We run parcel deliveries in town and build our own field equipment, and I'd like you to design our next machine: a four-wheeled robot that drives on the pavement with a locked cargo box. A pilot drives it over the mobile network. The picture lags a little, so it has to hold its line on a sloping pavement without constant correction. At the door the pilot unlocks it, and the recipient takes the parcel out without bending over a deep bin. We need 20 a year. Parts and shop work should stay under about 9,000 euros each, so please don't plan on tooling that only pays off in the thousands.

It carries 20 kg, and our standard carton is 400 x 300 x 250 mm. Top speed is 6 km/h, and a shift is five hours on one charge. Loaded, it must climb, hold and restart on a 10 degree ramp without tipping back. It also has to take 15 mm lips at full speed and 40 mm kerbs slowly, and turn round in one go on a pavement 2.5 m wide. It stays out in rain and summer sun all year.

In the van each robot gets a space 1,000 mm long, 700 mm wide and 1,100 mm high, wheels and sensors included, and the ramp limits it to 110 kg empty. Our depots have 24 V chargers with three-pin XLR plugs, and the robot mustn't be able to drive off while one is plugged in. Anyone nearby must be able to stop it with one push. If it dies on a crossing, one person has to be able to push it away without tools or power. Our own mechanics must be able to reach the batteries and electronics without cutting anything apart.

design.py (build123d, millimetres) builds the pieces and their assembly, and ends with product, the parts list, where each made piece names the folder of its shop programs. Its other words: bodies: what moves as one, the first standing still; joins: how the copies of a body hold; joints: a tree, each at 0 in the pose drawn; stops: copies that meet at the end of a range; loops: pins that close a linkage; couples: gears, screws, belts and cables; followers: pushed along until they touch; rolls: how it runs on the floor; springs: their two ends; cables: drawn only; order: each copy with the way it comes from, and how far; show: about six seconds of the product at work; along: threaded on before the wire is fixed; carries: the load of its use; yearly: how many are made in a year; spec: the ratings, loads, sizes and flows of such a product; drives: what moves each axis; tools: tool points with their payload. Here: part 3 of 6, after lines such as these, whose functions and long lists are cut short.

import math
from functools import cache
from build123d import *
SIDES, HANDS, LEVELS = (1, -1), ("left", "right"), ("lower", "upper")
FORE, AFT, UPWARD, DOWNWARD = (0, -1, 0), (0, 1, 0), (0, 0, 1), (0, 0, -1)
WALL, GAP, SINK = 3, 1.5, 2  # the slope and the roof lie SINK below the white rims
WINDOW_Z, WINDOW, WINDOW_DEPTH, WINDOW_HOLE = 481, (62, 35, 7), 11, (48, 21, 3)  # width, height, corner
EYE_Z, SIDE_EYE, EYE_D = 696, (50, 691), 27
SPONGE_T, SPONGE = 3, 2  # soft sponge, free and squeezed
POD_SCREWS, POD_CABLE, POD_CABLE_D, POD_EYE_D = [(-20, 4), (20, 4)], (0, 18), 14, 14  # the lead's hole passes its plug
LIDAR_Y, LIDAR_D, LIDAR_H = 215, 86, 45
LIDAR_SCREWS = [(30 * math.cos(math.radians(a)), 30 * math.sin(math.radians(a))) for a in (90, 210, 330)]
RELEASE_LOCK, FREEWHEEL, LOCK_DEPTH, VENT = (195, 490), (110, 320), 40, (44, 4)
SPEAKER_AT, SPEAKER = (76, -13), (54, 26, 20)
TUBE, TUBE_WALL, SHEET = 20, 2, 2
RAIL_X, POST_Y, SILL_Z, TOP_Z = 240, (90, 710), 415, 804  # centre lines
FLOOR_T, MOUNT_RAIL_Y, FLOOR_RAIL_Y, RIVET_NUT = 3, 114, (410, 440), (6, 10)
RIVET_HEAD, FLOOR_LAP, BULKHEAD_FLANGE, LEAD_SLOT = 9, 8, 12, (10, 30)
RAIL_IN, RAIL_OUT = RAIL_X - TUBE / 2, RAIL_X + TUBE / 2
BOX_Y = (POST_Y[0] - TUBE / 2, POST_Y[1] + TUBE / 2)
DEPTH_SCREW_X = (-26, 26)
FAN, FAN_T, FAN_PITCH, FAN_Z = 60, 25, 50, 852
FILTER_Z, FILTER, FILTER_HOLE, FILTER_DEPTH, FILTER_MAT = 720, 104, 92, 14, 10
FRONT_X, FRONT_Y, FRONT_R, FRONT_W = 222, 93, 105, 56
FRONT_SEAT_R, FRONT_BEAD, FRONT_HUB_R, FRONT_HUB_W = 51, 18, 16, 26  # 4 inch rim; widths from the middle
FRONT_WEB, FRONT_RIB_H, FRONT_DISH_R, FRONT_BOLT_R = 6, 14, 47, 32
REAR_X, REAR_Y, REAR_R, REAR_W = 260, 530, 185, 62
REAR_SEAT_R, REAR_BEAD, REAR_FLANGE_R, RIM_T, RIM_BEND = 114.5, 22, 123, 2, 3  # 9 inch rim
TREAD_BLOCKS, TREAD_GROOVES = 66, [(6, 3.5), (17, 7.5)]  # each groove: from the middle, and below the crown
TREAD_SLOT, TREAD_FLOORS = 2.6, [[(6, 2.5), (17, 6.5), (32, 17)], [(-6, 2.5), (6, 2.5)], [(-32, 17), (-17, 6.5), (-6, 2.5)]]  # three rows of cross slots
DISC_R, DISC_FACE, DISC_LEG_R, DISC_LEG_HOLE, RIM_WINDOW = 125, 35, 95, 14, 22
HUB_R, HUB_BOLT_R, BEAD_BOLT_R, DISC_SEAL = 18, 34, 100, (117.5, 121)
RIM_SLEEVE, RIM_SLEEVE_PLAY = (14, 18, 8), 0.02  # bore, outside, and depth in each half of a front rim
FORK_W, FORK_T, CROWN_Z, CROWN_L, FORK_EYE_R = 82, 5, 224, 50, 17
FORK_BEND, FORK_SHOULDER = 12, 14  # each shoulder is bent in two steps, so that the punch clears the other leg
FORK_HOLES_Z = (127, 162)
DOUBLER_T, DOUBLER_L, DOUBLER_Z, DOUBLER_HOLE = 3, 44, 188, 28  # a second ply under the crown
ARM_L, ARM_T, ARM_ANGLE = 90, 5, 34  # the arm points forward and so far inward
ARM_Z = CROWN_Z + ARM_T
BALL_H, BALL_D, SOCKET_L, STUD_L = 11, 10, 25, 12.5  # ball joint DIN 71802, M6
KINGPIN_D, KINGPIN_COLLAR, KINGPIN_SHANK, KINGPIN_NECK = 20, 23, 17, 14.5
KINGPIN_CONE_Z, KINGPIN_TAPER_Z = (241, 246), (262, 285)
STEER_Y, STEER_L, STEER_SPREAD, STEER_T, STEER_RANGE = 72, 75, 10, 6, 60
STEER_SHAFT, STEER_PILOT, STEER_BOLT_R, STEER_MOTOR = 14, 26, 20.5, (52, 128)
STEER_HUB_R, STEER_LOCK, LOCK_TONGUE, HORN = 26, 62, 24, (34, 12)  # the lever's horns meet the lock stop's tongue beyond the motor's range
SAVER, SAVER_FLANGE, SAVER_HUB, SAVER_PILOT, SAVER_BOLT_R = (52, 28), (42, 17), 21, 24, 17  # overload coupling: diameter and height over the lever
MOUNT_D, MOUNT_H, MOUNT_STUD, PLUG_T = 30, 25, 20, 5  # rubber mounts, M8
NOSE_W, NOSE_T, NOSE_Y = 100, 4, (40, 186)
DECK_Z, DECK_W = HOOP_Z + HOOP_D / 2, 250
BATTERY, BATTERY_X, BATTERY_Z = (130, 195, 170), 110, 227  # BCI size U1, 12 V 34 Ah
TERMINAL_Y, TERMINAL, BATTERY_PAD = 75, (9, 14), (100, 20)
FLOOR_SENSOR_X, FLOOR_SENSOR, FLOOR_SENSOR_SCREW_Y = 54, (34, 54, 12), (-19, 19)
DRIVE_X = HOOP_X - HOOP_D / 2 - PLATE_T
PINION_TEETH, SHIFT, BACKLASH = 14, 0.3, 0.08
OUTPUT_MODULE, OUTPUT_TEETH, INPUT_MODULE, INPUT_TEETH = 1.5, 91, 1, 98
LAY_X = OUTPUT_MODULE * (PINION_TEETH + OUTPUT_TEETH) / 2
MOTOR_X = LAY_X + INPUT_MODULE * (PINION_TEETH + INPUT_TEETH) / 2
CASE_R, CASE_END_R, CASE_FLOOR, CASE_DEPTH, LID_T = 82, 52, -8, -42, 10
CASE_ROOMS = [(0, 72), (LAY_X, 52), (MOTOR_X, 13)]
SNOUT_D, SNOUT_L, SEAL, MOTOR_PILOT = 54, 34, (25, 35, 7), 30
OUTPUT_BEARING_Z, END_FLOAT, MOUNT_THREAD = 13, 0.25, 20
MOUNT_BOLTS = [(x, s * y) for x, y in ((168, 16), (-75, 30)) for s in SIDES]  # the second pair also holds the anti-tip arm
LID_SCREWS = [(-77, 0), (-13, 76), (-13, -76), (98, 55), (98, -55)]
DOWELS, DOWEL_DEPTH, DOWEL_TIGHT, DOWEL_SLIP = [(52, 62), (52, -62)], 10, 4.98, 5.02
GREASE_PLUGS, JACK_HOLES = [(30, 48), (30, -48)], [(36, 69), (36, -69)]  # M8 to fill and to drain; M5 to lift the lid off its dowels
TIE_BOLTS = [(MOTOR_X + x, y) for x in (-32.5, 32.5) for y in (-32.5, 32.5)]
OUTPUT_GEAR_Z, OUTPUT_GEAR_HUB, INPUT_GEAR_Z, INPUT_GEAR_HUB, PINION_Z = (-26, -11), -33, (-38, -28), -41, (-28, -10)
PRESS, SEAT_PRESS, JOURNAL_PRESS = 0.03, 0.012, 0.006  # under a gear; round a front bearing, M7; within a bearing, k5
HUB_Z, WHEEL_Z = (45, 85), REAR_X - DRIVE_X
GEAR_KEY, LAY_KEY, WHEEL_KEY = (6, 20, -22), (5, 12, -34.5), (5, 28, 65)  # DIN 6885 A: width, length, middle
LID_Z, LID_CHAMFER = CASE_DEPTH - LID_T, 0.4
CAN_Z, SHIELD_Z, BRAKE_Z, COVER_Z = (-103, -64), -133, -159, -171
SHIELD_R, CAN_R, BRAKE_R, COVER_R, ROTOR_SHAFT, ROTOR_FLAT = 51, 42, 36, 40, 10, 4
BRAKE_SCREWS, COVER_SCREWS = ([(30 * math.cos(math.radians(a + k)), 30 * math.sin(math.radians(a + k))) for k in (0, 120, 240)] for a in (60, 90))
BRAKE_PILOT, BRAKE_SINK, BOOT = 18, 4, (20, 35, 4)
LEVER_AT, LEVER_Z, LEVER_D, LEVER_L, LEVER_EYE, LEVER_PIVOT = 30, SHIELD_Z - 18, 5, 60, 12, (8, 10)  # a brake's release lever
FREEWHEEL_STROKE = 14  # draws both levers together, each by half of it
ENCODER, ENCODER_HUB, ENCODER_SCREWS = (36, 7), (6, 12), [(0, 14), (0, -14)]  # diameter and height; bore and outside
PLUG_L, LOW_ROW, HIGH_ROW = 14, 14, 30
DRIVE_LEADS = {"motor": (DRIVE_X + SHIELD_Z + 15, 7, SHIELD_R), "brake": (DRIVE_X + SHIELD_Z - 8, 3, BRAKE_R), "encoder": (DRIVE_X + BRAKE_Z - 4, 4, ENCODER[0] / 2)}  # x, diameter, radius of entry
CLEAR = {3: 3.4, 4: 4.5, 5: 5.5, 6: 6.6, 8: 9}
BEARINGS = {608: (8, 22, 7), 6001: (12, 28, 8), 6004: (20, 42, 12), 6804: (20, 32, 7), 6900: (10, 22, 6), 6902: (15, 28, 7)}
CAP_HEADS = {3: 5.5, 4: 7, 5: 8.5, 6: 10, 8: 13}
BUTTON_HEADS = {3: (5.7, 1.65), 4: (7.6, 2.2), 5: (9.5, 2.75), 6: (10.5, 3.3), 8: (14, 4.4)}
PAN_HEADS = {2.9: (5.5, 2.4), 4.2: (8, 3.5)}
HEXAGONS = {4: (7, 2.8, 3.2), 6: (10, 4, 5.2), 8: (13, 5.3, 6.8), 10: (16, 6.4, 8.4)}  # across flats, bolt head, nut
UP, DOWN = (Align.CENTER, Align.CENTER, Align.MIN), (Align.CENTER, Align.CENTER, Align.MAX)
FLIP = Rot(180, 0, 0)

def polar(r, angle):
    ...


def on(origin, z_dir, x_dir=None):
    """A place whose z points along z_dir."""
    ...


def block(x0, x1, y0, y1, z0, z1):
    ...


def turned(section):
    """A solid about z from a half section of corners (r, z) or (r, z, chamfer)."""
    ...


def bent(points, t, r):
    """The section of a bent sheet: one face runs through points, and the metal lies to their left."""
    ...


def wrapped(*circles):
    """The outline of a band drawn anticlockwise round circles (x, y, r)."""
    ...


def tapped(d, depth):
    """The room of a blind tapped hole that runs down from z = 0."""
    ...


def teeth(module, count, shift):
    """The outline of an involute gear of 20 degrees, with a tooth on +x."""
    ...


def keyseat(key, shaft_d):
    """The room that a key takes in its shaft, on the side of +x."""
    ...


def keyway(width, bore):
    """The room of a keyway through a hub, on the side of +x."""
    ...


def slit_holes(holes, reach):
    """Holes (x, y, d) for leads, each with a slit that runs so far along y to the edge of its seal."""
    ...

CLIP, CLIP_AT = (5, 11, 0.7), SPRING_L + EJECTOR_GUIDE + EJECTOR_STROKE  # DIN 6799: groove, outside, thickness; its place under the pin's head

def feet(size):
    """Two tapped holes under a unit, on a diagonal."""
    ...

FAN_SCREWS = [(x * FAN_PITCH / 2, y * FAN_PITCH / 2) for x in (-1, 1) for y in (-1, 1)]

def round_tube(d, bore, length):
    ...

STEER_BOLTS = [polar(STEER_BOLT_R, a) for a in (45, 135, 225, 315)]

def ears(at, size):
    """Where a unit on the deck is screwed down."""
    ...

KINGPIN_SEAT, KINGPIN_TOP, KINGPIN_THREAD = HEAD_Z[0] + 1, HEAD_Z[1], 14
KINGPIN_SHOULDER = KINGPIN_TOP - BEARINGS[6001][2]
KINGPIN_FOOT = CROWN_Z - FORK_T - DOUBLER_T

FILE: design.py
KINGPIN_SECTION = [
    (0, KINGPIN_FOOT), (KINGPIN_D / 2, KINGPIN_FOOT, 0.5), (KINGPIN_D / 2, ARM_Z), (KINGPIN_COLLAR / 2, ARM_Z), (KINGPIN_COLLAR / 2, KINGPIN_SEAT),
    (KINGPIN_D / 2, KINGPIN_SEAT), (KINGPIN_D / 2, KINGPIN_CONE_Z[0]), (KINGPIN_SHANK / 2, KINGPIN_CONE_Z[1]),
    (KINGPIN_SHANK / 2, KINGPIN_TAPER_Z[0]), (KINGPIN_NECK / 2, KINGPIN_TAPER_Z[1]), (KINGPIN_NECK / 2, KINGPIN_SHOULDER),
    (6, KINGPIN_SHOULDER), (6, KINGPIN_TOP - 2, 0.5), (5, KINGPIN_TOP - 2), (5, KINGPIN_TOP + KINGPIN_THREAD, 1), (0, KINGPIN_TOP + KINGPIN_THREAD),
]


def make_kingpin():
    """Its nut clamps the upper inner ring on a shoulder, so that no clamping force passes the balls."""
    return turned(KINGPIN_SECTION)


def fork_section(inset, t, foot):
    """A ply of the fork as seen from the front, inset from its outer face."""
    x, top, shoulder = FORK_W / 2 - inset, CROWN_Z - inset, FORK_SHOULDER - inset * (2 - math.sqrt(2))
    leg = [(x, foot), (x, top - shoulder), (x - shoulder, top)]
    return bent(leg + [(-u, z) for u, z in reversed(leg)], t, FORK_BEND + FORK_T - inset - t)


def make_fork():
    """Stands on the kingpin's axis, with its axle straight below it."""
    with BuildPart() as fork:
        with BuildSketch(Plane.XZ):
            add(fork_section(0, FORK_T, FRONT_R - FORK_EYE_R))
        extrude(amount=CROWN_L / 2, both=True)
        with BuildSketch(Plane.YZ):
            add(wrapped((0, FRONT_R, FORK_EYE_R), (0, CROWN_Z - 32, CROWN_L / 2)))
            with Locations((0, CROWN_Z - 32)):
                Rectangle(CROWN_L, 40, align=(Align.CENTER, Align.MIN))
            with Locations((0, FRONT_R)):
                Circle(4.15, mode=Mode.SUBTRACT)
            with Locations(*((0, z) for z in FORK_HOLES_Z)):
                Circle(3.5, mode=Mode.SUBTRACT)
        extrude(amount=FORK_W, both=True, mode=Mode.INTERSECT)
        with Locations((0, 0, CROWN_Z)):
            Hole(KINGPIN_D / 2 + 0.1, FORK_T)
    return fork.part


def make_crown_doubler():
    """Is welded all round under the crown and both shoulders, which a kerb twists; the kingpin's lower weld fills its hole."""
    with BuildPart() as doubler:
        with BuildSketch(Plane.XZ):
            add(fork_section(FORK_T, DOUBLER_T, DOUBLER_Z))
        extrude(amount=DOUBLER_L / 2, both=True)
        with Locations((0, 0, CROWN_Z - FORK_T)):
            Hole(DOUBLER_HOLE / 2, DOUBLER_T)
    return doubler.part


def make_steering_arm():
    with BuildPart() as arm:
        with BuildSketch():
            add(wrapped((0, 0, 16), (ARM_L, 0, 9.5)))
            Circle(KINGPIN_D / 2 + 0.1, mode=Mode.SUBTRACT)
            with Locations((ARM_L, 0)):
                Circle(3.1, mode=Mode.SUBTRACT)
        extrude(amount=ARM_T)
    return arm.part


STEER_STUDS = [(STEER_L, -STEER_SPREAD), (STEER_L, STEER_SPREAD)]
SAVER_BOLTS = [polar(SAVER_BOLT_R, a) for a in range(30, 360, 60)]
SAVER_CLAMP = on((-15, 6, SAVER[1] - 5.5), AFT)  # the seat of the screw across its slit


def make_steering_lever():
    """Is centred on the coupling's flange and bolted to it."""
    with BuildPart() as lever:
        with BuildSketch():
            add(wrapped((0, 0, STEER_HUB_R), (*STEER_STUDS[0], 10), (*STEER_STUDS[1], 10)))
            for s in SIDES:
                with Locations(Rot(0, 0, -s * STEER_LOCK) * Pos(-HORN[0] / 2, s * (LOCK_TONGUE + HORN[1]) / 2)):
                    RectangleRounded(*HORN, 1)
            Circle(SAVER_PILOT / 2, mode=Mode.SUBTRACT)
            with Locations(*SAVER_BOLTS):
                Circle(CLEAR[4] / 2, mode=Mode.SUBTRACT)
            with Locations(*STEER_STUDS):
                Circle(3.1, mode=Mode.SUBTRACT)
        extrude(amount=STEER_T)
    return lever.part


def make_saver_hub():
    """The overload coupling's hub, with its springs and its slit clamping ring; z = 0 is the lever's top."""
    (r, top), bore, hub, ring_z = (SAVER[0] / 2, SAVER[1]), STEER_SHAFT / 2, SAVER_HUB / 2, SAVER_FLANGE[1] + 0.05
    with BuildPart() as body:
        add(turned([(bore, -STEER_T), (hub, -STEER_T), (hub, 4), (hub + 1.5, 4), (hub + 1.5, 9), (hub, 9), (hub, ring_z), (r, ring_z, 0.5), (r, top, 1), (bore, top, 0.5)]))
        add([keyway(5, STEER_SHAFT), block(-r, 0, -0.5, 0.5, ring_z, top)], mode=Mode.SUBTRACT)
        with Locations(SAVER_CLAMP):
            Cylinder(2, 2 * r, mode=Mode.SUBTRACT)
            Cylinder(CLEAR[4] / 2, 2 * SAVER_CLAMP.position.Y, mode=Mode.SUBTRACT)
            Cylinder(3.75, r, align=UP, mode=Mode.SUBTRACT)
    return body.part


def make_saver_flange():
    """Its balls leave their seats at 25 N m, and find them again in one position only."""
    (r, top), bore, pilot = (SAVER_FLANGE[0] / 2, SAVER_FLANGE[1]), SAVER_HUB / 2 + 0.05, SAVER_PILOT / 2 - 0.01
    with BuildPart() as flange:
        add(turned([(bore, 0.5 - STEER_T), (pilot, 0.5 - STEER_T, 0.4), (pilot, 0), (r, 0, 0.5), (r, top), (bore, top), (bore, 9.05), (bore + 1.5, 9.05), (bore + 1.5, 3.95), (bore, 3.95)]))
        with Locations(*(Pos(p) * FLIP for p in SAVER_BOLTS)):
            Hole(2, 10)
    return flange.part


def make_steering_motor():
    """A planetary gearmotor with an encoder, standing on its flange."""
    r, length = STEER_MOTOR[0] / 2, STEER_MOTOR[1]
    with BuildPart() as case:
        add(turned([(8.05, -3), (STEER_PILOT / 2, -3, 0.5), (STEER_PILOT / 2, 0), (r, 0, 0.5), (r, 55, 1), (r - 2, 55), (r - 2, length - 18), (r - 1, length - 18), (r - 1, length, 3), (0, length), (0, 20.05), (10.05, 20.05), (10.05, 11.95), (8.05, 11.95)]))
        with Locations(*(Pos(p) * FLIP for p in STEER_BOLTS)):
            Hole(2.5, 10)
    return case.part


STEER_SHOULDER = ARM_Z + SAVER[1] - DECK_Z - NOSE_T
STEER_SHAFT_END = STEER_SHOULDER - SAVER[1] - STEER_T + 0.5


def make_steering_shaft():  # the gearmotor's output, with a key 32 long
    seat = STEER_SHOULDER
    with BuildPart() as shaft:
        add(turned([(0, STEER_SHAFT_END), (STEER_SHAFT / 2 - 0.01, STEER_SHAFT_END, 0.5), (STEER_SHAFT / 2 - 0.01, seat), (8, seat), (8, 12), (10, 12), (10, 20), (0, 20)]))
        add(block(0, STEER_SHAFT / 2 + 2, -2.49, 2.49, STEER_SHAFT_END + 1, STEER_SHAFT_END + 33))
        with Locations(Pos(0, 0, STEER_SHAFT_END) * FLIP):
            Hole(2.5, 14)
    return shaft.part


OUTER_BALL = Vector(FRONT_X, FRONT_Y, ARM_Z + BALL_H) + polar(ARM_L, -90 - ARM_ANGLE)
INNER_BALL = Vector(STEER_SPREAD, STEER_Y + STEER_L, ARM_Z + BALL_H)
ROD_SPAN = (OUTER_BALL - INNER_BALL).length
ROD_L, ROD_THREAD = round(ROD_SPAN - 2 * SOCKET_L + 20), 20


def make_tie_rod():  # M6 at both ends
    return turned([(0, 0), (3, 0, 0.5), (3, ROD_L, 0.5), (0, ROD_L)])


def make_ball_stud():
    """Its ball is at the origin."""
    with BuildPart() as stud:
        Sphere(BALL_D / 2)
        add(turned([(0, -BALL_H - STUD_L), (3, -BALL_H - STUD_L, 0.6), (3, -BALL_H), (5, -BALL_H), (5, 1 - BALL_H), (2.5, 3 - BALL_H), (2.5, 0), (0, 0)]))
    return stud.part


def make_ball_socket():
    """Its ball's place is the origin, and its shank runs along +x."""
    with BuildPart() as socket:
        Sphere(7.5)
        with Locations(on((0, 0, 0), (1, 0, 0))):
            add(turned([(0, 0), (3.5, 0), (3.5, 8), (5, 12), (5, SOCKET_L, 0.5), (0, SOCKET_L)]))
        split(bisect_by=Plane.XY.offset(-4))
        Sphere(BALL_D / 2 + 0.03, mode=Mode.SUBTRACT)
        Cylinder(4, 8, align=DOWN, mode=Mode.SUBTRACT)
        with Locations(on((SOCKET_L, 0, 0), (1, 0, 0))):
            Hole(3, 13)
    return socket.part


HUB_SEAT_R = (BEARINGS[608][1] - SEAT_PRESS) / 2
FRONT_RIM_SECTION = [(8.5, RIM_SLEEVE[2]), (RIM_SLEEVE[1] / 2, RIM_SLEEVE[2]), (RIM_SLEEVE[1] / 2, 0, 0.4), (FRONT_SEAT_R, 0, 0.8), (FRONT_SEAT_R, FRONT_BEAD), (FRONT_SEAT_R + 6, FRONT_BEAD, 0.5), (FRONT_SEAT_R + 6, FRONT_BEAD + 3, 1), (FRONT_HUB_R, FRONT_BEAD + 3), (FRONT_HUB_R, FRONT_HUB_W, 0.8), (HUB_SEAT_R, FRONT_HUB_W, 0.5), (HUB_SEAT_R, FRONT_HUB_W - 7), (8.5, FRONT_HUB_W - 7)]
FRONT_BOLTS = [polar(FRONT_BOLT_R, a) for a in (0, 120, 240)]


def front_rim_pockets():
    with BuildSketch() as pockets:
        Circle(FRONT_DISH_R)
        Circle(FRONT_HUB_R, mode=Mode.SUBTRACT)
        with PolarLocations(FRONT_DISH_R / 2, 3, 60):
            Rectangle(FRONT_DISH_R + 2, 4, mode=Mode.SUBTRACT)
        fillet(pockets.vertices().filter_by(lambda v: abs(v.Y) > 1), 4.5)
    return pockets.sketch

def make_front_rim():
    """One half; z = 0 is the middle of the wheel."""
    with BuildPart() as rim:
        add(turned(FRONT_RIM_SECTION))
        with BuildSketch(Plane.XY.offset(FRONT_RIB_H)):
            Circle(FRONT_DISH_R)
            Circle(FRONT_HUB_R, mode=Mode.SUBTRACT)
        extrude(amount=FRONT_HUB_W, mode=Mode.SUBTRACT)
        with BuildSketch(Plane.XY.offset(FRONT_WEB)):
            add(front_rim_pockets())
        extrude(amount=FRONT_RIB_H, mode=Mode.SUBTRACT)
        with Locations(*FRONT_BOLTS):
            Hole(CLEAR[6] / 2)
    return rim.part


def make_front_tyre():
    seat, bead, half = FRONT_SEAT_R - 1.2, FRONT_BEAD, FRONT_W / 2  # it is stretched onto its rim
    with BuildPart() as tyre:
        with BuildSketch(Plane.XZ):
            with BuildLine():
                for s in (1, -1):
                    Polyline((seat, 0), (seat, s * (bead - 1)), (seat + 1, s * bead), (seat + 8, s * bead))
                    ThreePointArc((seat + 8, s * bead), (FRONT_R - 28, s * half), (FRONT_R - 10, s * 21))
                    Polyline((FRONT_R - 10, s * 21), (FRONT_R - 11.2, s * 19.6), (FRONT_R - 9.8, s * 18.2), (FRONT_R - 8.4, s * 19.4))
                ThreePointArc((FRONT_R - 8.4, 19.4), (FRONT_R, 0), (FRONT_R - 8.4, -19.4))
            make_face()
        revolve(axis=Axis.Z)
    return tyre.part


def spacer_section(length, bore=8.2, outside=12):
    return [(bore / 2, 0), (outside / 2, 0, 0.3), (outside / 2, length, 0.3), (bore / 2, length)]


AXLE_SPACER_L, HUB_SPACER_L = FORK_W / 2 - FORK_T - FRONT_HUB_W, 2 * (FRONT_HUB_W - 7)


def make_axle_spacer():
    return turned(spacer_section(AXLE_SPACER_L))


def make_crush_sleeve():  # carries a box screw's force through its rail
    return turned(spacer_section(TUBE - TUBE_WALL))


def make_hub_spacer():
    return turned(spacer_section(HUB_SPACER_L))


RIM_SLEEVE_L = 2 * RIM_SLEEVE[2] - 0.4
RIM_SLEEVE_SECTION = spacer_section(RIM_SLEEVE_L, RIM_SLEEVE[0], RIM_SLEEVE[1] - RIM_SLEEVE_PLAY)


def make_rim_sleeve():  # centres the halves of a front wheel on each other
    return turned(RIM_SLEEVE_SECTION)


# ================================================================ Rear wheels
HUB_BOLTS = [polar(HUB_BOLT_R, a) for a in range(30, 360, 60)]
BEAD_BOLTS = [polar(BEAD_BOLT_R, a) for a in range(30, 360, 60)]
DISC_LEGS = [polar(DISC_LEG_R, a) for a in (0, 120, 240)]
RIM_LINE = [(HUB_R + 0.1, 0), (REAR_SEAT_R, 0), (REAR_SEAT_R, REAR_BEAD), (REAR_FLANGE_R, REAR_BEAD)]


def make_rear_rim():
    """One spun half, bolted to the other at the hub and at the bead; 400 N across the tread ask 200 MPa of the pair."""
    with BuildPart() as rim:
        with BuildSketch(Plane.XZ):
            add(bent(RIM_LINE, RIM_T, RIM_BEND))
        revolve(axis=Axis.Z)
        with Locations(*HUB_BOLTS, *BEAD_BOLTS):
            Hole(CLEAR[6] / 2)
        with Locations(*DISC_LEGS):
            Hole(DISC_LEG_HOLE / 2)
        with Locations(*(-leg for leg in DISC_LEGS)):  # room for the barbs that catch in the other half
            Hole(RIM_WINDOW / 2)
    return rim.part


HUB_FLANGE = (WHEEL_Z - RIM_T - 8, WHEEL_Z - RIM_T)
HUB_SECTION = [(8.5, HUB_Z[0], 0.5), (HUB_R, HUB_Z[0], 1), (HUB_R, HUB_FLANGE[0]), (44, HUB_FLANGE[0], 0.5), (44, HUB_FLANGE[1], 0.5), (HUB_R - 0.1, HUB_FLANGE[1]), (HUB_R - 0.1, HUB_Z[1], 1), (8.5, HUB_Z[1], 0.5)]


def make_wheel_hub():
    with BuildPart() as hub:
        add(turned(HUB_SECTION))
        add(keyway(WHEEL_KEY[0], 17), mode=Mode.SUBTRACT)
        with Locations(*HUB_BOLTS):
            Hole(3)
    return hub.part


def make_rear_tyre():
    seat, bead, half, shoulder = REAR_SEAT_R - 1.5, REAR_BEAD, REAR_W / 2, REAR_R - 13  # it is stretched onto its rim
    with BuildPart() as tyre:
        with BuildSketch(Plane.XZ):
            with BuildLine():
                for s in (1, -1):
                    Polyline((seat, 0), (seat, s * (bead - RIM_BEND)), (seat + RIM_BEND, s * bead), (DISC_R, s * bead))
                    ThreePointArc((DISC_R, s * bead), (REAR_R - 35, s * half), (shoulder - 6, s * (half - 2)))
                    Line((shoulder - 6, s * (half - 2)), (shoulder, s * (half - 2)))
                ThreePointArc((shoulder, half - 2), (REAR_R, 0), (shoulder, 2 - half))
            make_face()
            with Locations(*((REAR_R - depth, s * z) for z, depth in TREAD_GROOVES for s in (1, -1))):
                Rectangle(10, 2.4, align=(Align.MIN, Align.CENTER), mode=Mode.SUBTRACT)
        revolve(axis=Axis.Z)
        slots = []
        for row, floor in enumerate(TREAD_FLOORS):
            corners = [(REAR_R - depth, -TREAD_SLOT / 2, z) for z, depth in [(floor[0][0], -1), *floor, (floor[-1][0], -1)]]
            slot = Solid.extrude(Face(Wire.make_polygon(corners)), (0, TREAD_SLOT, 0))
            slots += [slot.rotate(Axis.Z, 360 * (k + row / 2) / TREAD_BLOCKS) for k in range(TREAD_BLOCKS)]
        add(slots, mode=Mode.SUBTRACT)
    return tyre.part


def make_wheel_disc():
    """Is centred in the rim by a tapered spigot, and its three legs snap in as its lip squeezes the seal down to the flange; z = 0 is the middle of the wheel."""
    seat, under, leg = REAR_BEAD + RIM_T, DISC_FACE - 3, DISC_LEG_R + DISC_LEG_HOLE / 2 - 0.8
    fit, land, lip = REAR_SEAT_R - RIM_T - 0.3, seat + SPONGE, DISC_SEAL[1] + 0.5
    spigot = [(fit - 2, under), (fit - 2, 13), (fit - 3, 8), (fit - 1.5, 8), (fit, 13), (fit, under - 1)]
    with BuildPart() as disc:
        with BuildSketch(Plane.XZ) as section:
            Polygon((0, under), *spigot, (DISC_SEAL[0] - 3, under - 1), (DISC_SEAL[0], land), (lip, land), (lip, seat), (DISC_R, seat), (DISC_R, seat + 5), (DISC_R - 9, DISC_FACE), (0, DISC_FACE), align=None)
            fillet(section.vertices().group_by(Axis.Y)[-1].sort_by(Axis.X)[-1], 14)
        revolve(axis=Axis.Z)
        with BuildSketch(Plane.XY.offset(DISC_FACE)):
            with PolarLocations(0, 3):
                SlotArc(Edge.make_three_point_arc(polar(32, 84), polar(60, 92), polar(90, 112)), 12)
        extrude(amount=-1.4, mode=Mode.SUBTRACT)
        with Locations(polar(94, 56)):  # valve hole
            Hole(7)
        with BuildSketch(*(Plane.XZ.rotated((0, 0, a)) for a in (0, 120, 240))):
            Polygon((leg - 5, under + 1), (leg - 2.5, -7), (leg - 1.7, -7), (leg + 1.3, -0.8), (leg + 1.3, -0.1), (leg, -0.1), (leg, under + 1), align=None)
        extrude(amount=3, both=True)
    return disc.part


def make_disc_seal():  # squeezed by a third, it keeps the disc's barbs drawn tight with 25 N
    return round_tube(2 * DISC_SEAL[1], 2 * DISC_SEAL[0], SPONGE_T)


# ================================================================ Drive unit
def case_outline():
    with BuildSketch() as outline:
        add(wrapped((0, 0, CASE_R), (MOTOR_X, 0, CASE_END_R)))
        with Locations(*MOUNT_BOLTS[2:]):
            Circle(11)
        fillet(outline.vertices().filter_by(lambda v: v.X < -50), 12)
    return outline.sketch


def case_room():
    with BuildSketch() as room:
        for x, r in CASE_ROOMS:
            with Locations((x, 0)):
                Circle(r)
    return room.sketch


def bearing_seat(number, more=0):
    """The room of an H7 seat that runs down from z = 0, with its lead-in; it is so much more than one ring deep."""
    r, depth = BEARINGS[number][1] / 2, BEARINGS[number][2] + more
    return turned([(0, 0), (0, -depth), (r, -depth), (r, -0.4), (r + 0.4, 0)])


RELIEF = {6900: 17, 6902: 23}  # under a seat, so that only the outer ring bears


def make_gear_case():
    """Its snout carries the 6004 out toward the wheel: it takes 1.9 and the 6902 0.9 times the wheel's load, and both bear 2.5 kN there."""
    with BuildPart() as case:
        with BuildSketch():
            add(case_outline())
        extrude(amount=CASE_DEPTH)
        Cylinder(SNOUT_D / 2, SNOUT_L, align=UP)
        with BuildSketch(Plane.XY.offset(CASE_FLOOR)):
            add(case_room())
        extrude(amount=CASE_DEPTH, mode=Mode.SUBTRACT)
        Hole(SEAL[1] / 2)
        with Locations(Pos(0, 0, CASE_FLOOR) * FLIP):
            add(bearing_seat(6004, OUTPUT_BEARING_Z - CASE_FLOOR), mode=Mode.SUBTRACT)
        with Locations(Pos(LAY_X, 0, CASE_FLOOR) * FLIP):
            add(bearing_seat(6900), mode=Mode.SUBTRACT)
            Hole(RELIEF[6900] / 2, BEARINGS[6900][2] + 0.5)
        with Locations(*MOUNT_BOLTS):
            add(tapped(8, MOUNT_THREAD), mode=Mode.SUBTRACT)
        with Locations(*(Pos(x, y, CASE_DEPTH) * FLIP for x, y in LID_SCREWS)):
            add(tapped(5, 12), mode=Mode.SUBTRACT)
        with Locations(*(Pos(x, y, CASE_DEPTH) * FLIP for x, y in DOWELS)):
            add(turned([(0, 0), (0, -DOWEL_DEPTH - 2), (2.4, -DOWEL_DEPTH - 0.55), (2.4, -DOWEL_DEPTH), (DOWEL_TIGHT / 2, -DOWEL_DEPTH), (DOWEL_TIGHT / 2, 0)]), mode=Mode.SUBTRACT)
        with Locations((0, 0, SNOUT_L)):
            Cone(SEAL[1] / 2, SEAL[1] / 2 + 0.4, 0.4, align=DOWN, mode=Mode.SUBTRACT)
    return case.part


def make_gear_lid():
    """Its seats leave both shafts their end float. The closed case is filled through it with 120 g of fluid gear grease, NLGI 00."""
    with BuildPart() as lid:
        with BuildSketch(Plane.XY.offset(CASE_DEPTH)):
            add(case_outline())
            with Locations((MOTOR_X, 0)):
                Circle(MOTOR_PILOT / 2, mode=Mode.SUBTRACT)
            with Locations(*LID_SCREWS):
                Circle(CLEAR[5] / 2, mode=Mode.SUBTRACT)
            with Locations(*DOWELS):
                Circle(DOWEL_SLIP / 2, mode=Mode.SUBTRACT)
            with Locations(*TIE_BOLTS, *JACK_HOLES):
                Circle(2.5, mode=Mode.SUBTRACT)
            with Locations(*GREASE_PLUGS):
                Circle(4, mode=Mode.SUBTRACT)
        extrude(amount=-LID_T)
        chamfer(lid.faces().sort_by(Axis.Z)[0].outer_wire().edges(), LID_CHAMFER)
        with Locations((MOTOR_X, 0, LID_Z)):
            Cone(MOTOR_PILOT / 2 + 0.4, MOTOR_PILOT / 2, 0.4, align=UP, mode=Mode.SUBTRACT)
        for x, number in ((0, 6902), (LAY_X, 6900)):
            with Locations((x, 0, CASE_DEPTH)):
                add(bearing_seat(number, END_FLOAT), mode=Mode.SUBTRACT)
                Hole(RELIEF[number] / 2, BEARINGS[number][2] + END_FLOAT + 0.5)
    return lid.part


GEAR_BORE, LAY_BORE, WHEEL_SHAFT, HUB_THREAD = 20, 14, 17, 18
JOURNAL = {number: (BEARINGS[number][0] + JOURNAL_PRESS) / 2 for number in (6004, 6900, 6902)}  # radii
SLEEVE_Z, SLEEVE_SEAT = OUTPUT_BEARING_Z + BEARINGS[6004][2], BEARINGS[6004][0] / 2 - 0.02
OUTPUT_SHAFT_SECTION = [
    (0, CASE_DEPTH - 7), (JOURNAL[6902], CASE_DEPTH - 7, 0.6), (JOURNAL[6902], CASE_DEPTH), (9, CASE_DEPTH), (9, OUTPUT_GEAR_HUB),
    ((GEAR_BORE + PRESS) / 2, OUTPUT_GEAR_HUB, 0.5), ((GEAR_BORE + PRESS) / 2, OUTPUT_GEAR_Z[1]), (13, OUTPUT_GEAR_Z[1]), (13, OUTPUT_BEARING_Z),
    (JOURNAL[6004], OUTPUT_BEARING_Z), (JOURNAL[6004], SLEEVE_Z - 0.5), (SLEEVE_SEAT, SLEEVE_Z + 1), (SLEEVE_SEAT, HUB_Z[0] - 1, 0.8),
    (WHEEL_SHAFT / 2 - 0.01, HUB_Z[0] - 1), (WHEEL_SHAFT / 2 - 0.01, HUB_Z[1] - 1, 0.8), (0, HUB_Z[1] - 1),
]


def make_output_shaft():
    with BuildPart() as shaft:
        add(turned(OUTPUT_SHAFT_SECTION))
        add([keyseat(GEAR_KEY, GEAR_BORE), keyseat(WHEEL_KEY, WHEEL_SHAFT)], mode=Mode.SUBTRACT)
        with Locations((0, 0, HUB_Z[1] - 1)):
            add(tapped(8, HUB_THREAD), mode=Mode.SUBTRACT)
    return shaft.part


SEAL_SLEEVE_SECTION = spacer_section(HUB_Z[0] - SLEEVE_Z, BEARINGS[6004][0], SEAL[0])


def make_seal_sleeve():
    """The seal's lip runs on it. It carries the hub screw's 16 kN from the hub to the 6004's inner ring, with 120 MPa on its ends."""
    return turned(SEAL_SLEEVE_SECTION)


def tip_r(module, count, shift):
    return module * (count / 2 + 1 + shift)


PINION_R = tip_r(OUTPUT_MODULE, PINION_TEETH, SHIFT)
LAYSHAFT_SECTION = [
    (0, CASE_DEPTH - 6), (JOURNAL[6900], CASE_DEPTH - 6, 0.5), (JOURNAL[6900], CASE_DEPTH), (6.5, CASE_DEPTH), (6.5, INPUT_GEAR_HUB),
    ((LAY_BORE + PRESS) / 2, INPUT_GEAR_HUB, 0.4), ((LAY_BORE + PRESS) / 2, PINION_Z[0]), (PINION_R, PINION_Z[0]), (PINION_R, PINION_Z[1]),
    (6.5, PINION_Z[1]), (6.5, CASE_FLOOR), (JOURNAL[6900], CASE_FLOOR), (JOURNAL[6900], CASE_FLOOR + 6, 0.5), (0, CASE_FLOOR + 6),
]


def toothed(section, module, count, shift, span):
    """A turned blank with its teeth cut between two heights."""
    with BuildPart() as gear:
        add(turned(section))
        with BuildSketch(Plane.XY.offset(span[0])):
            Circle(tip_r(module, count, shift) + 2)
            add(teeth(module, count, shift), mode=Mode.SUBTRACT)
        extrude(amount=span[1] - span[0], mode=Mode.SUBTRACT)
    return gear.part


def make_layshaft():
    with BuildPart() as shaft:
        add(toothed(LAYSHAFT_SECTION, OUTPUT_MODULE, PINION_TEETH, SHIFT, PINION_Z))
        add(keyseat(LAY_KEY, LAY_BORE), mode=Mode.SUBTRACT)
    return shaft.part


def gear_section(tip, bore, span, hub):
    return [(bore / 2, hub, 0.5), (bore / 2 + 8, hub, 0.5), (bore / 2 + 8, span[0]), (tip, span[0]), (tip, span[1]), (bore / 2, span[1], 0.6)]


OUTPUT_GEAR_SECTION = gear_section(tip_r(OUTPUT_MODULE, OUTPUT_TEETH, -SHIFT), GEAR_BORE, OUTPUT_GEAR_Z, OUTPUT_GEAR_HUB)
INPUT_GEAR_SECTION = gear_section(tip_r(INPUT_MODULE, INPUT_TEETH, -SHIFT), LAY_BORE, INPUT_GEAR_Z, INPUT_GEAR_HUB)
GEAR_HOLES, GEAR_HOLE_D = [polar(42, a) for a in range(30, 360, 60)], 24


def make_output_gear():
    with BuildPart() as gear:
        add(toothed(OUTPUT_GEAR_SECTION, OUTPUT_MODULE, OUTPUT_TEETH, -SHIFT, OUTPUT_GEAR_Z))
        add(keyway(GEAR_KEY[0], GEAR_BORE), mode=Mode.SUBTRACT)
        with Locations(*GEAR_HOLES):
            Hole(GEAR_HOLE_D / 2)
    return gear.part


def make_input_gear():
    with BuildPart() as gear:
        add(toothed(INPUT_GEAR_SECTION, INPUT_MODULE, INPUT_TEETH, -SHIFT, INPUT_GEAR_Z))
        add(keyway(LAY_KEY[0], LAY_BORE), mode=Mode.SUBTRACT)
    return gear.part


TIE_HOLES = [(x - MOTOR_X, y) for x, y in TIE_BOLTS]
ROTOR_PLAY = ROTOR_SHAFT / 2 + 0.03


def make_motor_flange():
    with BuildPart() as flange:
        add(turned([(ROTOR_PLAY, CAN_Z[1]), (SHIELD_R, CAN_Z[1], 2), (SHIELD_R, LID_Z, 0.5), (MOTOR_PILOT / 2 - 0.01, LID_Z), (MOTOR_PILOT / 2 - 0.01, LID_Z + 5, 0.5), (ROTOR_PLAY, LID_Z + 5)]))
        with Locations(*TIE_HOLES):
            Hole(CLEAR[5] / 2)
    return flange.part


def make_motor_stator():
    """The steel can with its four magnets."""
    with BuildPart() as can:
        with BuildSketch(Plane.XY.offset(CAN_Z[0])):
            Circle(CAN_R - 4)
            Circle(30, mode=Mode.SUBTRACT)
            with PolarLocations(34, 4):
                Rectangle(12, 10, mode=Mode.SUBTRACT)
        extrude(amount=CAN_Z[1] - CAN_Z[0])
        add(turned([(CAN_R - 4, CAN_Z[0]), (CAN_R, CAN_Z[0]), (CAN_R, CAN_Z[1]), (CAN_R - 4, CAN_Z[1])]))
    return can.part


def make_brush_holder():
    with BuildPart() as shield:
        add(turned([(ROTOR_PLAY, SHIELD_Z - 2), (BRAKE_PILOT / 2 - 0.01, SHIELD_Z - 2, 0.4), (BRAKE_PILOT / 2 - 0.01, SHIELD_Z), (SHIELD_R, SHIELD_Z, 0.5), (SHIELD_R, CAN_Z[0], 2), (CAN_R - 4, CAN_Z[0]), (CAN_R - 4, SHIELD_Z + 9), (ROTOR_PLAY, SHIELD_Z + 9)]))
        for x, y in ((0, 1), (-1, 0)):  # brush tubes and their caps, one pole apart on a wave winding
            with Locations(on((x * 14, y * 14, SHIELD_Z + 17), (x, y, 0))):
                Cylinder(5, CAN_R - 14, align=UP)
            with Locations(on((x * SHIELD_R, y * SHIELD_R, SHIELD_Z + 17), (x, y, 0))):
                Hole(8, 2.5)
        with Locations(*TIE_HOLES):
            Hole(CLEAR[5] / 2)
        with Locations(*(Pos(x, y, SHIELD_Z) * FLIP for x, y in BRAKE_SCREWS)):
            Hole(2, 8.5)
    return shield.part


def make_armature():
    """With its commutator, the pinion cut on its shaft, a flat for the brake, and a stub for the encoder."""
    stub, end = ENCODER_HUB[0] / 2, BRAKE_Z - ENCODER[1]
    shaft, pinion = ROTOR_SHAFT / 2, (INPUT_GEAR_Z[0] - 1, INPUT_GEAR_Z[1] + 1)
    tip = tip_r(INPUT_MODULE, PINION_TEETH, SHIFT)
    section = [
        (0, end), (stub, end, 0.4), (stub, BRAKE_Z), (shaft, BRAKE_Z), (shaft, SHIELD_Z + 9.1), (8, SHIELD_Z + 9.1), (8, SHIELD_Z + 11), (13.9, SHIELD_Z + 11), (13.9, CAN_Z[0] - 4), (29, CAN_Z[0] + 4),
        (29, CAN_Z[1] - 5), (22, CAN_Z[1] - 2), (8, CAN_Z[1] - 2), (8, CAN_Z[1] - 0.1), (shaft, CAN_Z[1] - 0.1), (shaft, pinion[0]), (tip, pinion[0]), (tip, pinion[1]),
        (0, pinion[1]),
    ]
    with BuildPart() as armature:
        add(toothed(section, INPUT_MODULE, PINION_TEETH, SHIFT, pinion))
        add(block(ROTOR_FLAT, shaft, -shaft, shaft, BRAKE_Z, SHIELD_Z - 3), mode=Mode.SUBTRACT)
    return armature.part


def make_brake():
    """The magnet body of a spring-applied brake; it sits on the motor's pilot, under screws of its own."""
    bore = BRAKE_PILOT / 2
    with BuildPart() as brake:
        add(turned([(7, BRAKE_Z), (BRAKE_R, BRAKE_Z, 1), (BRAKE_R, SHIELD_Z), (bore, SHIELD_Z), (bore, SHIELD_Z - 2.9), (26, SHIELD_Z - 2.9), (26, SHIELD_Z - 7.1), (bore, SHIELD_Z - 7.1), (bore, SHIELD_Z - 13), (7, SHIELD_Z - 13)]))
        with Locations(on((LEVER_AT, 0, LEVER_Z), AFT)):
            Cylinder(LEVER_PIVOT[0] / 2 + 0.03, LEVER_PIVOT[1] + 0.1, mode=Mode.SUBTRACT)
        add(block(LEVER_AT, BRAKE_R, -LEVER_D / 2 - 0.2, LEVER_D / 2 + 0.2, LEVER_Z - LEVER_D / 2 - 1, LEVER_Z + LEVER_D / 2), mode=Mode.SUBTRACT)
        with Locations(Pos(0, 0, BRAKE_Z) * FLIP):
            with Locations(*((x, -y) for x, y in BRAKE_SCREWS)):
                CounterBoreHole(CLEAR[4] / 2, 4, BRAKE_SINK, SHIELD_Z - BRAKE_Z)
            with Locations(*((x, -y) for x, y in COVER_SCREWS)):
                Hole(2, 10)
            with Locations(*ENCODER_SCREWS):
                Hole(1.5, 7)
    return brake.part


def make_brake_lever():
    """Lifts the brake's pressure plate with 40 N at its eye, and opens a switch in the brake's circuit; it swings about y, away from the motor."""
    with BuildPart() as lever:
        with Locations(on((0, 0, 0), AFT)):
            Cylinder(LEVER_PIVOT[0] / 2, LEVER_PIVOT[1])
        with Locations(on((0, 0, 0), (1, 0, 0))):
            Cylinder(LEVER_D / 2, LEVER_L, align=UP)
        with Locations((LEVER_L, 0)):
            Cylinder(LEVER_EYE / 2, LEVER_D + 1)
            Hole(1)
    return lever.part


def make_brake_disc():
    """Slips onto the armature's flat with retaining compound, so that no fitting force passes the motor's bearings."""
    bore = ROTOR_SHAFT / 2 + 0.02
    with BuildPart() as disc:
        add(turned([(bore, SHIELD_Z - 12), (8, SHIELD_Z - 12), (8, SHIELD_Z - 7), (25, SHIELD_Z - 7), (25, SHIELD_Z - 3), (bore, SHIELD_Z - 3)]))
        add(block(ROTOR_FLAT, 6, -4, 4, SHIELD_Z - 12, SHIELD_Z - 3))
    return disc.part


COVER_RIM_Z = SHIELD_Z - SPONGE
BOOT_Z = COVER_RIM_Z - BOOT[1] / 2


def make_brake_cover():
    """Is slotted from its rim for the lever and both leads, under a flat for their boot."""
    with BuildPart() as cover:
        add(turned([(0, COVER_Z), (COVER_R, COVER_Z, 1), (COVER_R, COVER_RIM_Z), (COVER_R - 2.5, COVER_RIM_Z), (COVER_R - 2.5, COVER_Z + 3), (0, COVER_Z + 3)]))
        add(block(COVER_R - 2.5, COVER_R + 0.5, -BOOT[0] / 2, BOOT[0] / 2, COVER_RIM_Z - BOOT[1], COVER_RIM_Z))
        with Locations(*((x, y, COVER_Z) for x, y in COVER_SCREWS)):
            Cylinder(5, BRAKE_Z - COVER_Z, align=UP)
            Hole(CLEAR[4] / 2)
        with BuildSketch(Plane.YZ.offset(BRAKE_R)), Locations((0, COVER_RIM_Z)):
            SlotOverall(2 * (BOOT[1] - 4), LEVER_D + 2, rotation=90)
        extrude(amount=COVER_R - BRAKE_R + 1, mode=Mode.SUBTRACT)
    return cover.part


def make_brake_gasket():  # squeezed by a third under the cover's rim
    return round_tube(2 * COVER_R + 2.6, 2 * BRAKE_R + 0.6, SPONGE_T)


def make_brake_boot():
    """A sponge patch that closes the cover's slot; its y runs along the motor's shaft, and one slit lets the lever and both leads in."""
    leads = [(0, x - DRIVE_X - BOOT_Z, d) for x, d, _ in (DRIVE_LEADS["brake"], DRIVE_LEADS["encoder"])]
    with BuildPart() as boot:
        with BuildSketch():
            RectangleRounded(*BOOT[:2], 1)
            add(slit_holes([*leads, (0, LEVER_Z - BOOT_Z, LEVER_D)], BOOT[1]), mode=Mode.SUBTRACT)
        extrude(amount=BOOT[2])
    return boot.part


def make_encoder():
    """It reads by capacitance, which neither the steel shaft nor the brake's field disturbs."""
    with BuildPart() as encoder:
        Cylinder(ENCODER[0] / 2, ENCODER[1], align=UP)
        Hole(ENCODER_HUB[1] / 2 + 0.1)
        with Locations(*ENCODER_SCREWS):
            Hole(CLEAR[3] / 2)
    return encoder.part


def make_encoder_hub():  # slips onto the stub with retaining compound
    return round_tube(ENCODER_HUB[1], ENCODER_HUB[0] + 0.04, ENCODER[1])


def make_shaft_seal():
    bore, outside, width = (v / 2 for v in (SEAL[0], SEAL[1], 2 * SEAL[2]))
    return turned([(bore, 1), (bore + 2, 0.5), (bore + 2, width - 2), (outside - 1.5, width - 2), (outside - 1.5, 0), (outside, 0, 0.4), (outside, width), (bore + 0.6, width), (bore, 2)])


def make_key(key):
    """Lies along z, with its back on x = 0."""
    with BuildPart() as feather:
        with BuildSketch(Plane.YZ):
            SlotOverall(key[1], key[0], rotation=90)
        extrude(amount=key[0])
    return feather.part


# ================================================================ Bought units
def make_battery():
    with BuildPart() as battery:
        Box(*BATTERY, align=UP)
        fillet(battery.edges().filter_by(Axis.Z), 6)
        fillet(battery.faces().sort_by(Axis.Z)[0].edges(), 3)
        with Locations(*((0, s * TERMINAL_Y, BATTERY[2]) for s in (1, -1))):
            Cylinder(*TERMINAL, align=UP)
    return battery.part


def make_terminal_boot():
    """Is stretched over a terminal; the lead leaves along +x."""
    r, height = TERMINAL
    with BuildPart() as boot:
        add(turned([(r - 0.2, 0, 0.5), (r + 2, 0), (r + 2, height + 2, 1.5), (0, height + 2), (0, height), (r - 0.2, height)]))
        add(block(0, r + 2, -3, 3, 0, height / 2 + 3), mode=Mode.SUBTRACT)
    return boot.part


def plug(at, way, d):
    """A keyed plug, seated in its socket."""
    with BuildPart() as body:
        with Locations(on(at, way)):
            Box(d + 7, d + 5, PLUG_L / 2, align=UP)
            Box(d + 4, d + 2, PLUG_L, align=UP)
            with Locations((1, d / 2 + 1)):
                Box(2, 2, PLUG_L - 2, align=UP)
    return body.part


def deck_unit(size, fins=0, plugs=()):
    """A case that is screwed down by two ears."""
    with BuildPart() as unit:
        Box(*size, align=UP)
        fillet(unit.edges().filter_by(Axis.Z), 4)
        if fins:
            with Locations((0, 0, size[2])), GridLocations(size[0] / (fins + 1), 1, fins, 1):
                Box(7, size[1], 8, align=DOWN, mode=Mode.SUBTRACT)
        with BuildSketch():
            SlotCenterPoint((0, 0), ears((0, 0), size)[0], 16)
            with Locations(*ears((0, 0), size)):
                Circle(CLEAR[4] / 2, mode=Mode.SUBTRACT)
        extrude(amount=3)
        for entry in plugs:
            add(plug(*entry))
    return unit.part


def tray_unit(size, fins=0, plugs=()):
    """A case that is screwed on from below."""
    with BuildPart() as unit:
        Box(*size, align=UP)
        fillet(unit.edges().filter_by(Axis.Z), 4)
        if fins:
            with Locations((0, 0, size[2])), GridLocations(size[0] / (fins + 1), 1, fins, 1):
                Box(5, size[1], size[2] / 4, align=DOWN, mode=Mode.SUBTRACT)
        with Locations(*(Pos(x, y) * FLIP for x, y in feet(size))):
            Hole(2, 8)
        for entry in plugs:
            add(plug(*entry))
    return unit.part


def make_antenna():
    return turned([(0, 0), (30, 0), (30, 16, 5), (0, 16)])


def make_fan():
    with BuildPart() as fan:
        with BuildSketch():
            RectangleRounded(FAN, FAN, 4)
            Circle(FAN / 2 - 2, mode=Mode.SUBTRACT)
            Circle(12)
            with PolarLocations(20, 7):
                Rectangle(19, 1.5, rotation=20)
            with Locations(*FAN_SCREWS):
                Circle(4.3 / 2, mode=Mode.SUBTRACT)
        extrude(amount=FAN_T)
    return fan.part


def make_air_filter():
    """Its louvred face bears on z = 0 and clips off for the mat; two barbs catch behind the panel."""
    body = FILTER_HOLE - 0.4
    with BuildPart() as frame:
        with BuildSketch():
            RectangleRounded(FILTER, FILTER, 5)
        extrude(amount=6)
        with BuildSketch():
            RectangleRounded(body, body, 2)
        extrude(amount=-FILTER_DEPTH)
        with BuildSketch(Plane.XZ):
            for s in SIDES:
                Polygon((s * (body / 2 - 1), -WALL), (s * (body / 2 + 0.7), -WALL), (s * body / 2, -WALL - 5), (s * (body / 2 - 1), -WALL - 5), align=None)
        extrude(amount=6, both=True)
        Box(body - 3, body - 3, FILTER_MAT, align=DOWN, mode=Mode.SUBTRACT)
        with GridLocations(43, 43, 2, 2):
            Box(40, 40, FILTER_DEPTH, align=DOWN, mode=Mode.SUBTRACT)
        with BuildSketch(Plane.YZ), GridLocations(10, 1, 8, 1):
            Polygon((0, 0), (6, 0), (0, 6), (-6, 6), align=None)
        extrude(amount=body / 2 - 4, both=True, mode=Mode.SUBTRACT)
    return frame.part


def make_filter_mat():
    with BuildPart() as mat:
        Box(FILTER_HOLE - 3.4, FILTER_HOLE - 3.4, FILTER_MAT, align=DOWN)
    return mat.part


def make_speaker():  # sticks on the brow grille by its gasket, and sounds down through it
    with BuildPart() as speaker:
        Box(*SPEAKER, align=UP)
        fillet(speaker.edges().filter_by(Axis.Z), 4)
        with BuildSketch():
            SlotOverall(SPEAKER[0] - 10, SPEAKER[1] - 8)
        extrude(amount=3, mode=Mode.SUBTRACT)
    return speaker.part


def make_lidar():
    r = LIDAR_D / 2
    with BuildPart() as lidar:
        add(turned([(0, 0), (r, 0), (r, 12, 1), (r - 1.5, 12), (r - 1.5, LIDAR_H - 6), (r, LIDAR_H - 6, 1), (r, LIDAR_H, 2), (0, LIDAR_H)]))
        with Locations(*(Pos(x, y) * FLIP for x, y in LIDAR_SCREWS)):
            Hole(2, 8)
    return lidar.part


DEPTH_CAMERA = (76, 40, BOX_Y[0] - SHEET - WINDOW_DEPTH - WALL - 4)


def make_depth_camera():
    with BuildPart() as camera:
        Box(*DEPTH_CAMERA, align=UP)
        fillet(camera.edges().filter_by(Axis.Z), 5)
        with Locations(*((x, 0, DEPTH_CAMERA[2]) for x in (-12, 12))):
            Hole(7, 2)
        with Locations(*(Pos(x, 0) * FLIP for x in DEPTH_SCREW_X)):
            Hole(2, 8)
    return camera.part


# Parts in a panel look along +z; those that are bonded behind it have their flange's face on z = 0.
def make_camera():
    r = EYE_D / 2 - 0.2
    return turned([(0, -22), (11, -22, 2), (11, -2), (16, -2), (16, 0), (r, 0), (r, WALL + 0.5, 0.5), (r - 2, WALL + 0.5), (r - 3, WALL - 1), (4, WALL - 1), (3, WALL), (0, WALL)])


def make_pod_camera():
    r = POD_EYE_D / 2
    return turned([(0, -14), (r, -14, 1), (r, -2), (r + 2, -2), (r + 2, 0), (r, 0), (r, 6.5, 0.5), (4, 6.5), (3, 8), (0, 8)])


def make_sonar():
    return turned([(0, -20), (10, -20, 2), (10, -2), (13.5, -2), (13.5, 0), (11, 0), (11, WALL + 1, 0.5), (8, WALL + 1), (8, WALL), (0, WALL)])


def make_floor_sensor():
    with BuildPart() as sensor:
        Box(*FLOOR_SENSOR, align=UP)
        fillet(sensor.edges().filter_by(Axis.Z), 7)
        fillet(sensor.faces().sort_by(Axis.Z)[-1].edges(), 4)
        with Locations(*((x, 0, FLOOR_SENSOR[2]) for x in (-6, 6))):
            Box(2, FLOOR_SENSOR[1], 2, mode=Mode.SUBTRACT)
        with Locations(*(on((x, -FLOOR_SENSOR[1] / 2, 5), FORE) for x in (-6, 6))):
            Hole(2, 2)
        with Locations(*(Pos(0, y) * FLIP for y in FLOOR_SENSOR_SCREW_Y)):
            Hole(2, 8)
    return sensor.part


def panel_part(head, depth=22):
    """A part with an M22 barrel under a head that bears on z = 0."""
    return turned([(0, -depth), (11, -depth, 1), (11, 0), *head])


STOP_TRAVEL = 3


def make_stop_switch():  # its two contacts lie within the barrel, and its lead leaves at the side
    return panel_part([(14.5, 0), (14.5, 4, 1), (6.05, 4), (6.05, 0), (7.05, 0), (7.05, -4 - STOP_TRAVEL), (0, -4 - STOP_TRAVEL)])


def make_stop_button():
    with BuildPart() as button:
        add(turned([(0, -4), (7, -4), (7, 0), (6, 0), (6, 7.5), (20, 7.5, 0.8), (20, 16), (0, 18)]))
        fillet(button.edges().filter_by(GeomType.CIRCLE).sort_by(Axis.Z)[-1], 4)
    return button.part


def make_tail_lamp():
    return panel_part([(28, 0), (28, 10, 4), (0, 12)], 16)


def make_key_switch():
    return panel_part([(14.5, 0), (14.5, 6, 2), (6, 6), (6, 5), (0, 5)], 40)


def make_release_lock():  # with the power off, its key winds the latch's cable on a drum; the sheath enters at the side
    return panel_part([(14.5, 0), (14.5, 4, 2), (6, 4), (6, 3), (0, 3)], LOCK_DEPTH)


def make_freewheel_guide():
    return panel_part([(14.5, 0), (14.5, 4, 1), (4.05, 4), (4.05, 0), (7.05, 0), (7.05, -4 - FREEWHEEL_STROKE), (0, -4 - FREEWHEEL_STROKE)], LOCK_DEPTH)


def make_freewheel_handle():
    """Is pulled with 60 N to lift both brakes, and stays out until its button is pressed."""
    with BuildPart() as handle:
        add(turned([(0, -4 - FREEWHEEL_STROKE), (7, -4 - FREEWHEEL_STROKE), (7, -FREEWHEEL_STROKE), (4, -FREEWHEEL_STROKE), (4, 23, 1), (0, 23)]))
        with Locations(on((-28, 0, 15), (1, 0, 0))):
            add(turned([(0, 0), (6, 0, 2), (6, 56, 2), (0, 56)]))
    return handle.part


def make_charge_socket():  # XLR, with its cap on
    return panel_part([(15, 0), (15, 9, 1.5), (0, 9)], 28)


def make_panel_nut():
    return turned([(11, 0), (14.5, 0, 0.5), (14.5, 5, 0.5), (11, 5)])


def make_rubber_mount():
    r = MOUNT_D / 2
    return turned([(0, -MOUNT_STUD), (4, -MOUNT_STUD, 0.6), (4, 0), (r, 0), (r, MOUNT_H), (4, MOUNT_H), (4, MOUNT_H - 10), (0, MOUNT_H - 10)])


def make_rivet_nut():  # its head stands as high as the squeezed seal
    return turned([(2, -RIVET_NUT[1]), (RIVET_NUT[0] / 2, -RIVET_NUT[1]), (RIVET_NUT[0] / 2, 0), (RIVET_HEAD / 2, 0), (RIVET_HEAD / 2, SPONGE), (2, SPONGE)])

# ================================================================ Standard parts
def shank(d, length):
    return [(0, -length), (d / 2, -length, 0.1 * d), (d / 2, 0)]


def socket_screw(d, length, head, top, depth=None):
    with BuildPart() as screw:
        add(turned(shank(d, length) + head))
        with BuildSketch(Plane.XY.offset(top)):
            RegularPolygon(0.33 * d, 6, major_radius=False)
        extrude(amount=-(depth or 0.55 * top), mode=Mode.SUBTRACT)
    return screw.part


@cache
def cap_screw(d, length):
    r = CAP_HEADS[d] / 2
    return socket_screw(d, length, [(r, 0), (r, d, 0.1 * d), (0, d)], d)


@cache
def button_screw(d, length):
    r, height = BUTTON_HEADS[d][0] / 2, BUTTON_HEADS[d][1]
    return socket_screw(d, length, [(r, 0), (r, 0.15 * height), (0.85 * r, 0.55 * height), (0.45 * r, height), (0, height)], height)


@cache
def tapping_screw(d, length):
    r, height = PAN_HEADS[d][0] / 2, PAN_HEADS[d][1]
    return turned([(0, -length), (0.1 * d, -length), (d / 2, 0.8 * d - length), (d / 2, 0), (r, 0), (r, height, 0.4 * height), (0, height)])


def hexagon(d, height):
    flats = HEXAGONS[d][0]
    with BuildPart() as head:
        with BuildSketch():
            RegularPolygon(flats / 2, 6, major_radius=False)
        extrude(amount=height)
        add(turned([(0, 0), (0.6 * flats, 0, 0.11 * flats), (0.6 * flats, height, 0.11 * flats), (0, height)]), mode=Mode.INTERSECT)
    return head.part


@cache
def hex_bolt(d, length):
    with BuildPart() as bolt:
        add(hexagon(d, HEXAGONS[d][1]))
        add(turned(shank(d, length) + [(0, 0)]))
    return bolt.part


@cache
def nut(d, kind):
    (flats, _, height), collar = HEXAGONS[d], max(0.3 * d, 1.8)
    with BuildPart() as body:
        add(hexagon(d, d / 2 if kind == "thin" else height))
        if kind == "lock":
            add(turned([(0, height), (0.47 * flats, height), (0.4 * flats, height + collar), (0, height + collar)]))
        if kind == "dome":
            Cylinder(0.47 * flats, 1.23 * d, align=UP)
            with Locations((0, 0, 1.23 * d)):
                Sphere(0.47 * flats)
        Cylinder(d / 2, (1.2 if kind == "dome" else 2) * d, align=UP, mode=Mode.SUBTRACT)
    return body.part


@cache
def ring(bore, outside, height):
    return round_tube(outside, bore, height)


@cache
def pin(d, length):
    return turned([(0, 0), (d / 2, 0, 0.1 * d), (d / 2, length, 0.1 * d), (0, length)])


def set_screw(d, length):
    return socket_screw(d, length, [(0, 0)], 0, 0.4 * length)


def make_clip():
    with BuildPart() as clip:
        with BuildSketch():
            Circle(CLIP[1] / 2)
            Circle(CLIP[0] / 2, mode=Mode.SUBTRACT)
            Rectangle(CLIP[1], 0.84 * CLIP[0], align=(Align.MIN, Align.CENTER), mode=Mode.SUBTRACT)
        extrude(amount=CLIP[2])
    return clip.part


def inner_ring(number):
    bore, outside, width = BEARINGS[number]
    return ring(bore, bore + 0.32 * (outside - bore), width)


def outer_ring(number):
    bore, outside, width = BEARINGS[number]
    return ring(bore + 0.36 * (outside - bore), outside, width)


# ================================================================ Places
# Where a piece has copies on both sides, those on the left come first.
HOME = [Pos()]
HALF_TURN = [Rot(0, 0, 0), Rot(0, 0, 180)]


def within(frames, *places):
    return [frame * place for frame in frames for place in places]


def spots(points, z=0, turn=Pos()):
    return [Pos(*tuple(point)[:2], z) * turn for point in points]


def facing(way, y, points):
    """Places on a wall across the robot, from points (x, z)."""
    return [on((x, y, z), way, (-way[1], 0, 0)) for x, z in points]


def flanking(x, points, way=1, sides=SIDES):
    """Places on walls along the robot, from points (y, z); they look outward, or with way -1 inward."""
    return [on((s * x, y, z), (s * way, 0, 0), (0, s * way, 0)) for s in sides for y, z in points]


def lengthwise(z):
    return [on((s * RAIL_X, BOX_Y[0], z), AFT, (s, 0, 0)) for s in SIDES]


def crosswise(*points):
    return [on((-RAIL_IN, y, z), (1, 0, 0), FORE) for y, z in points]
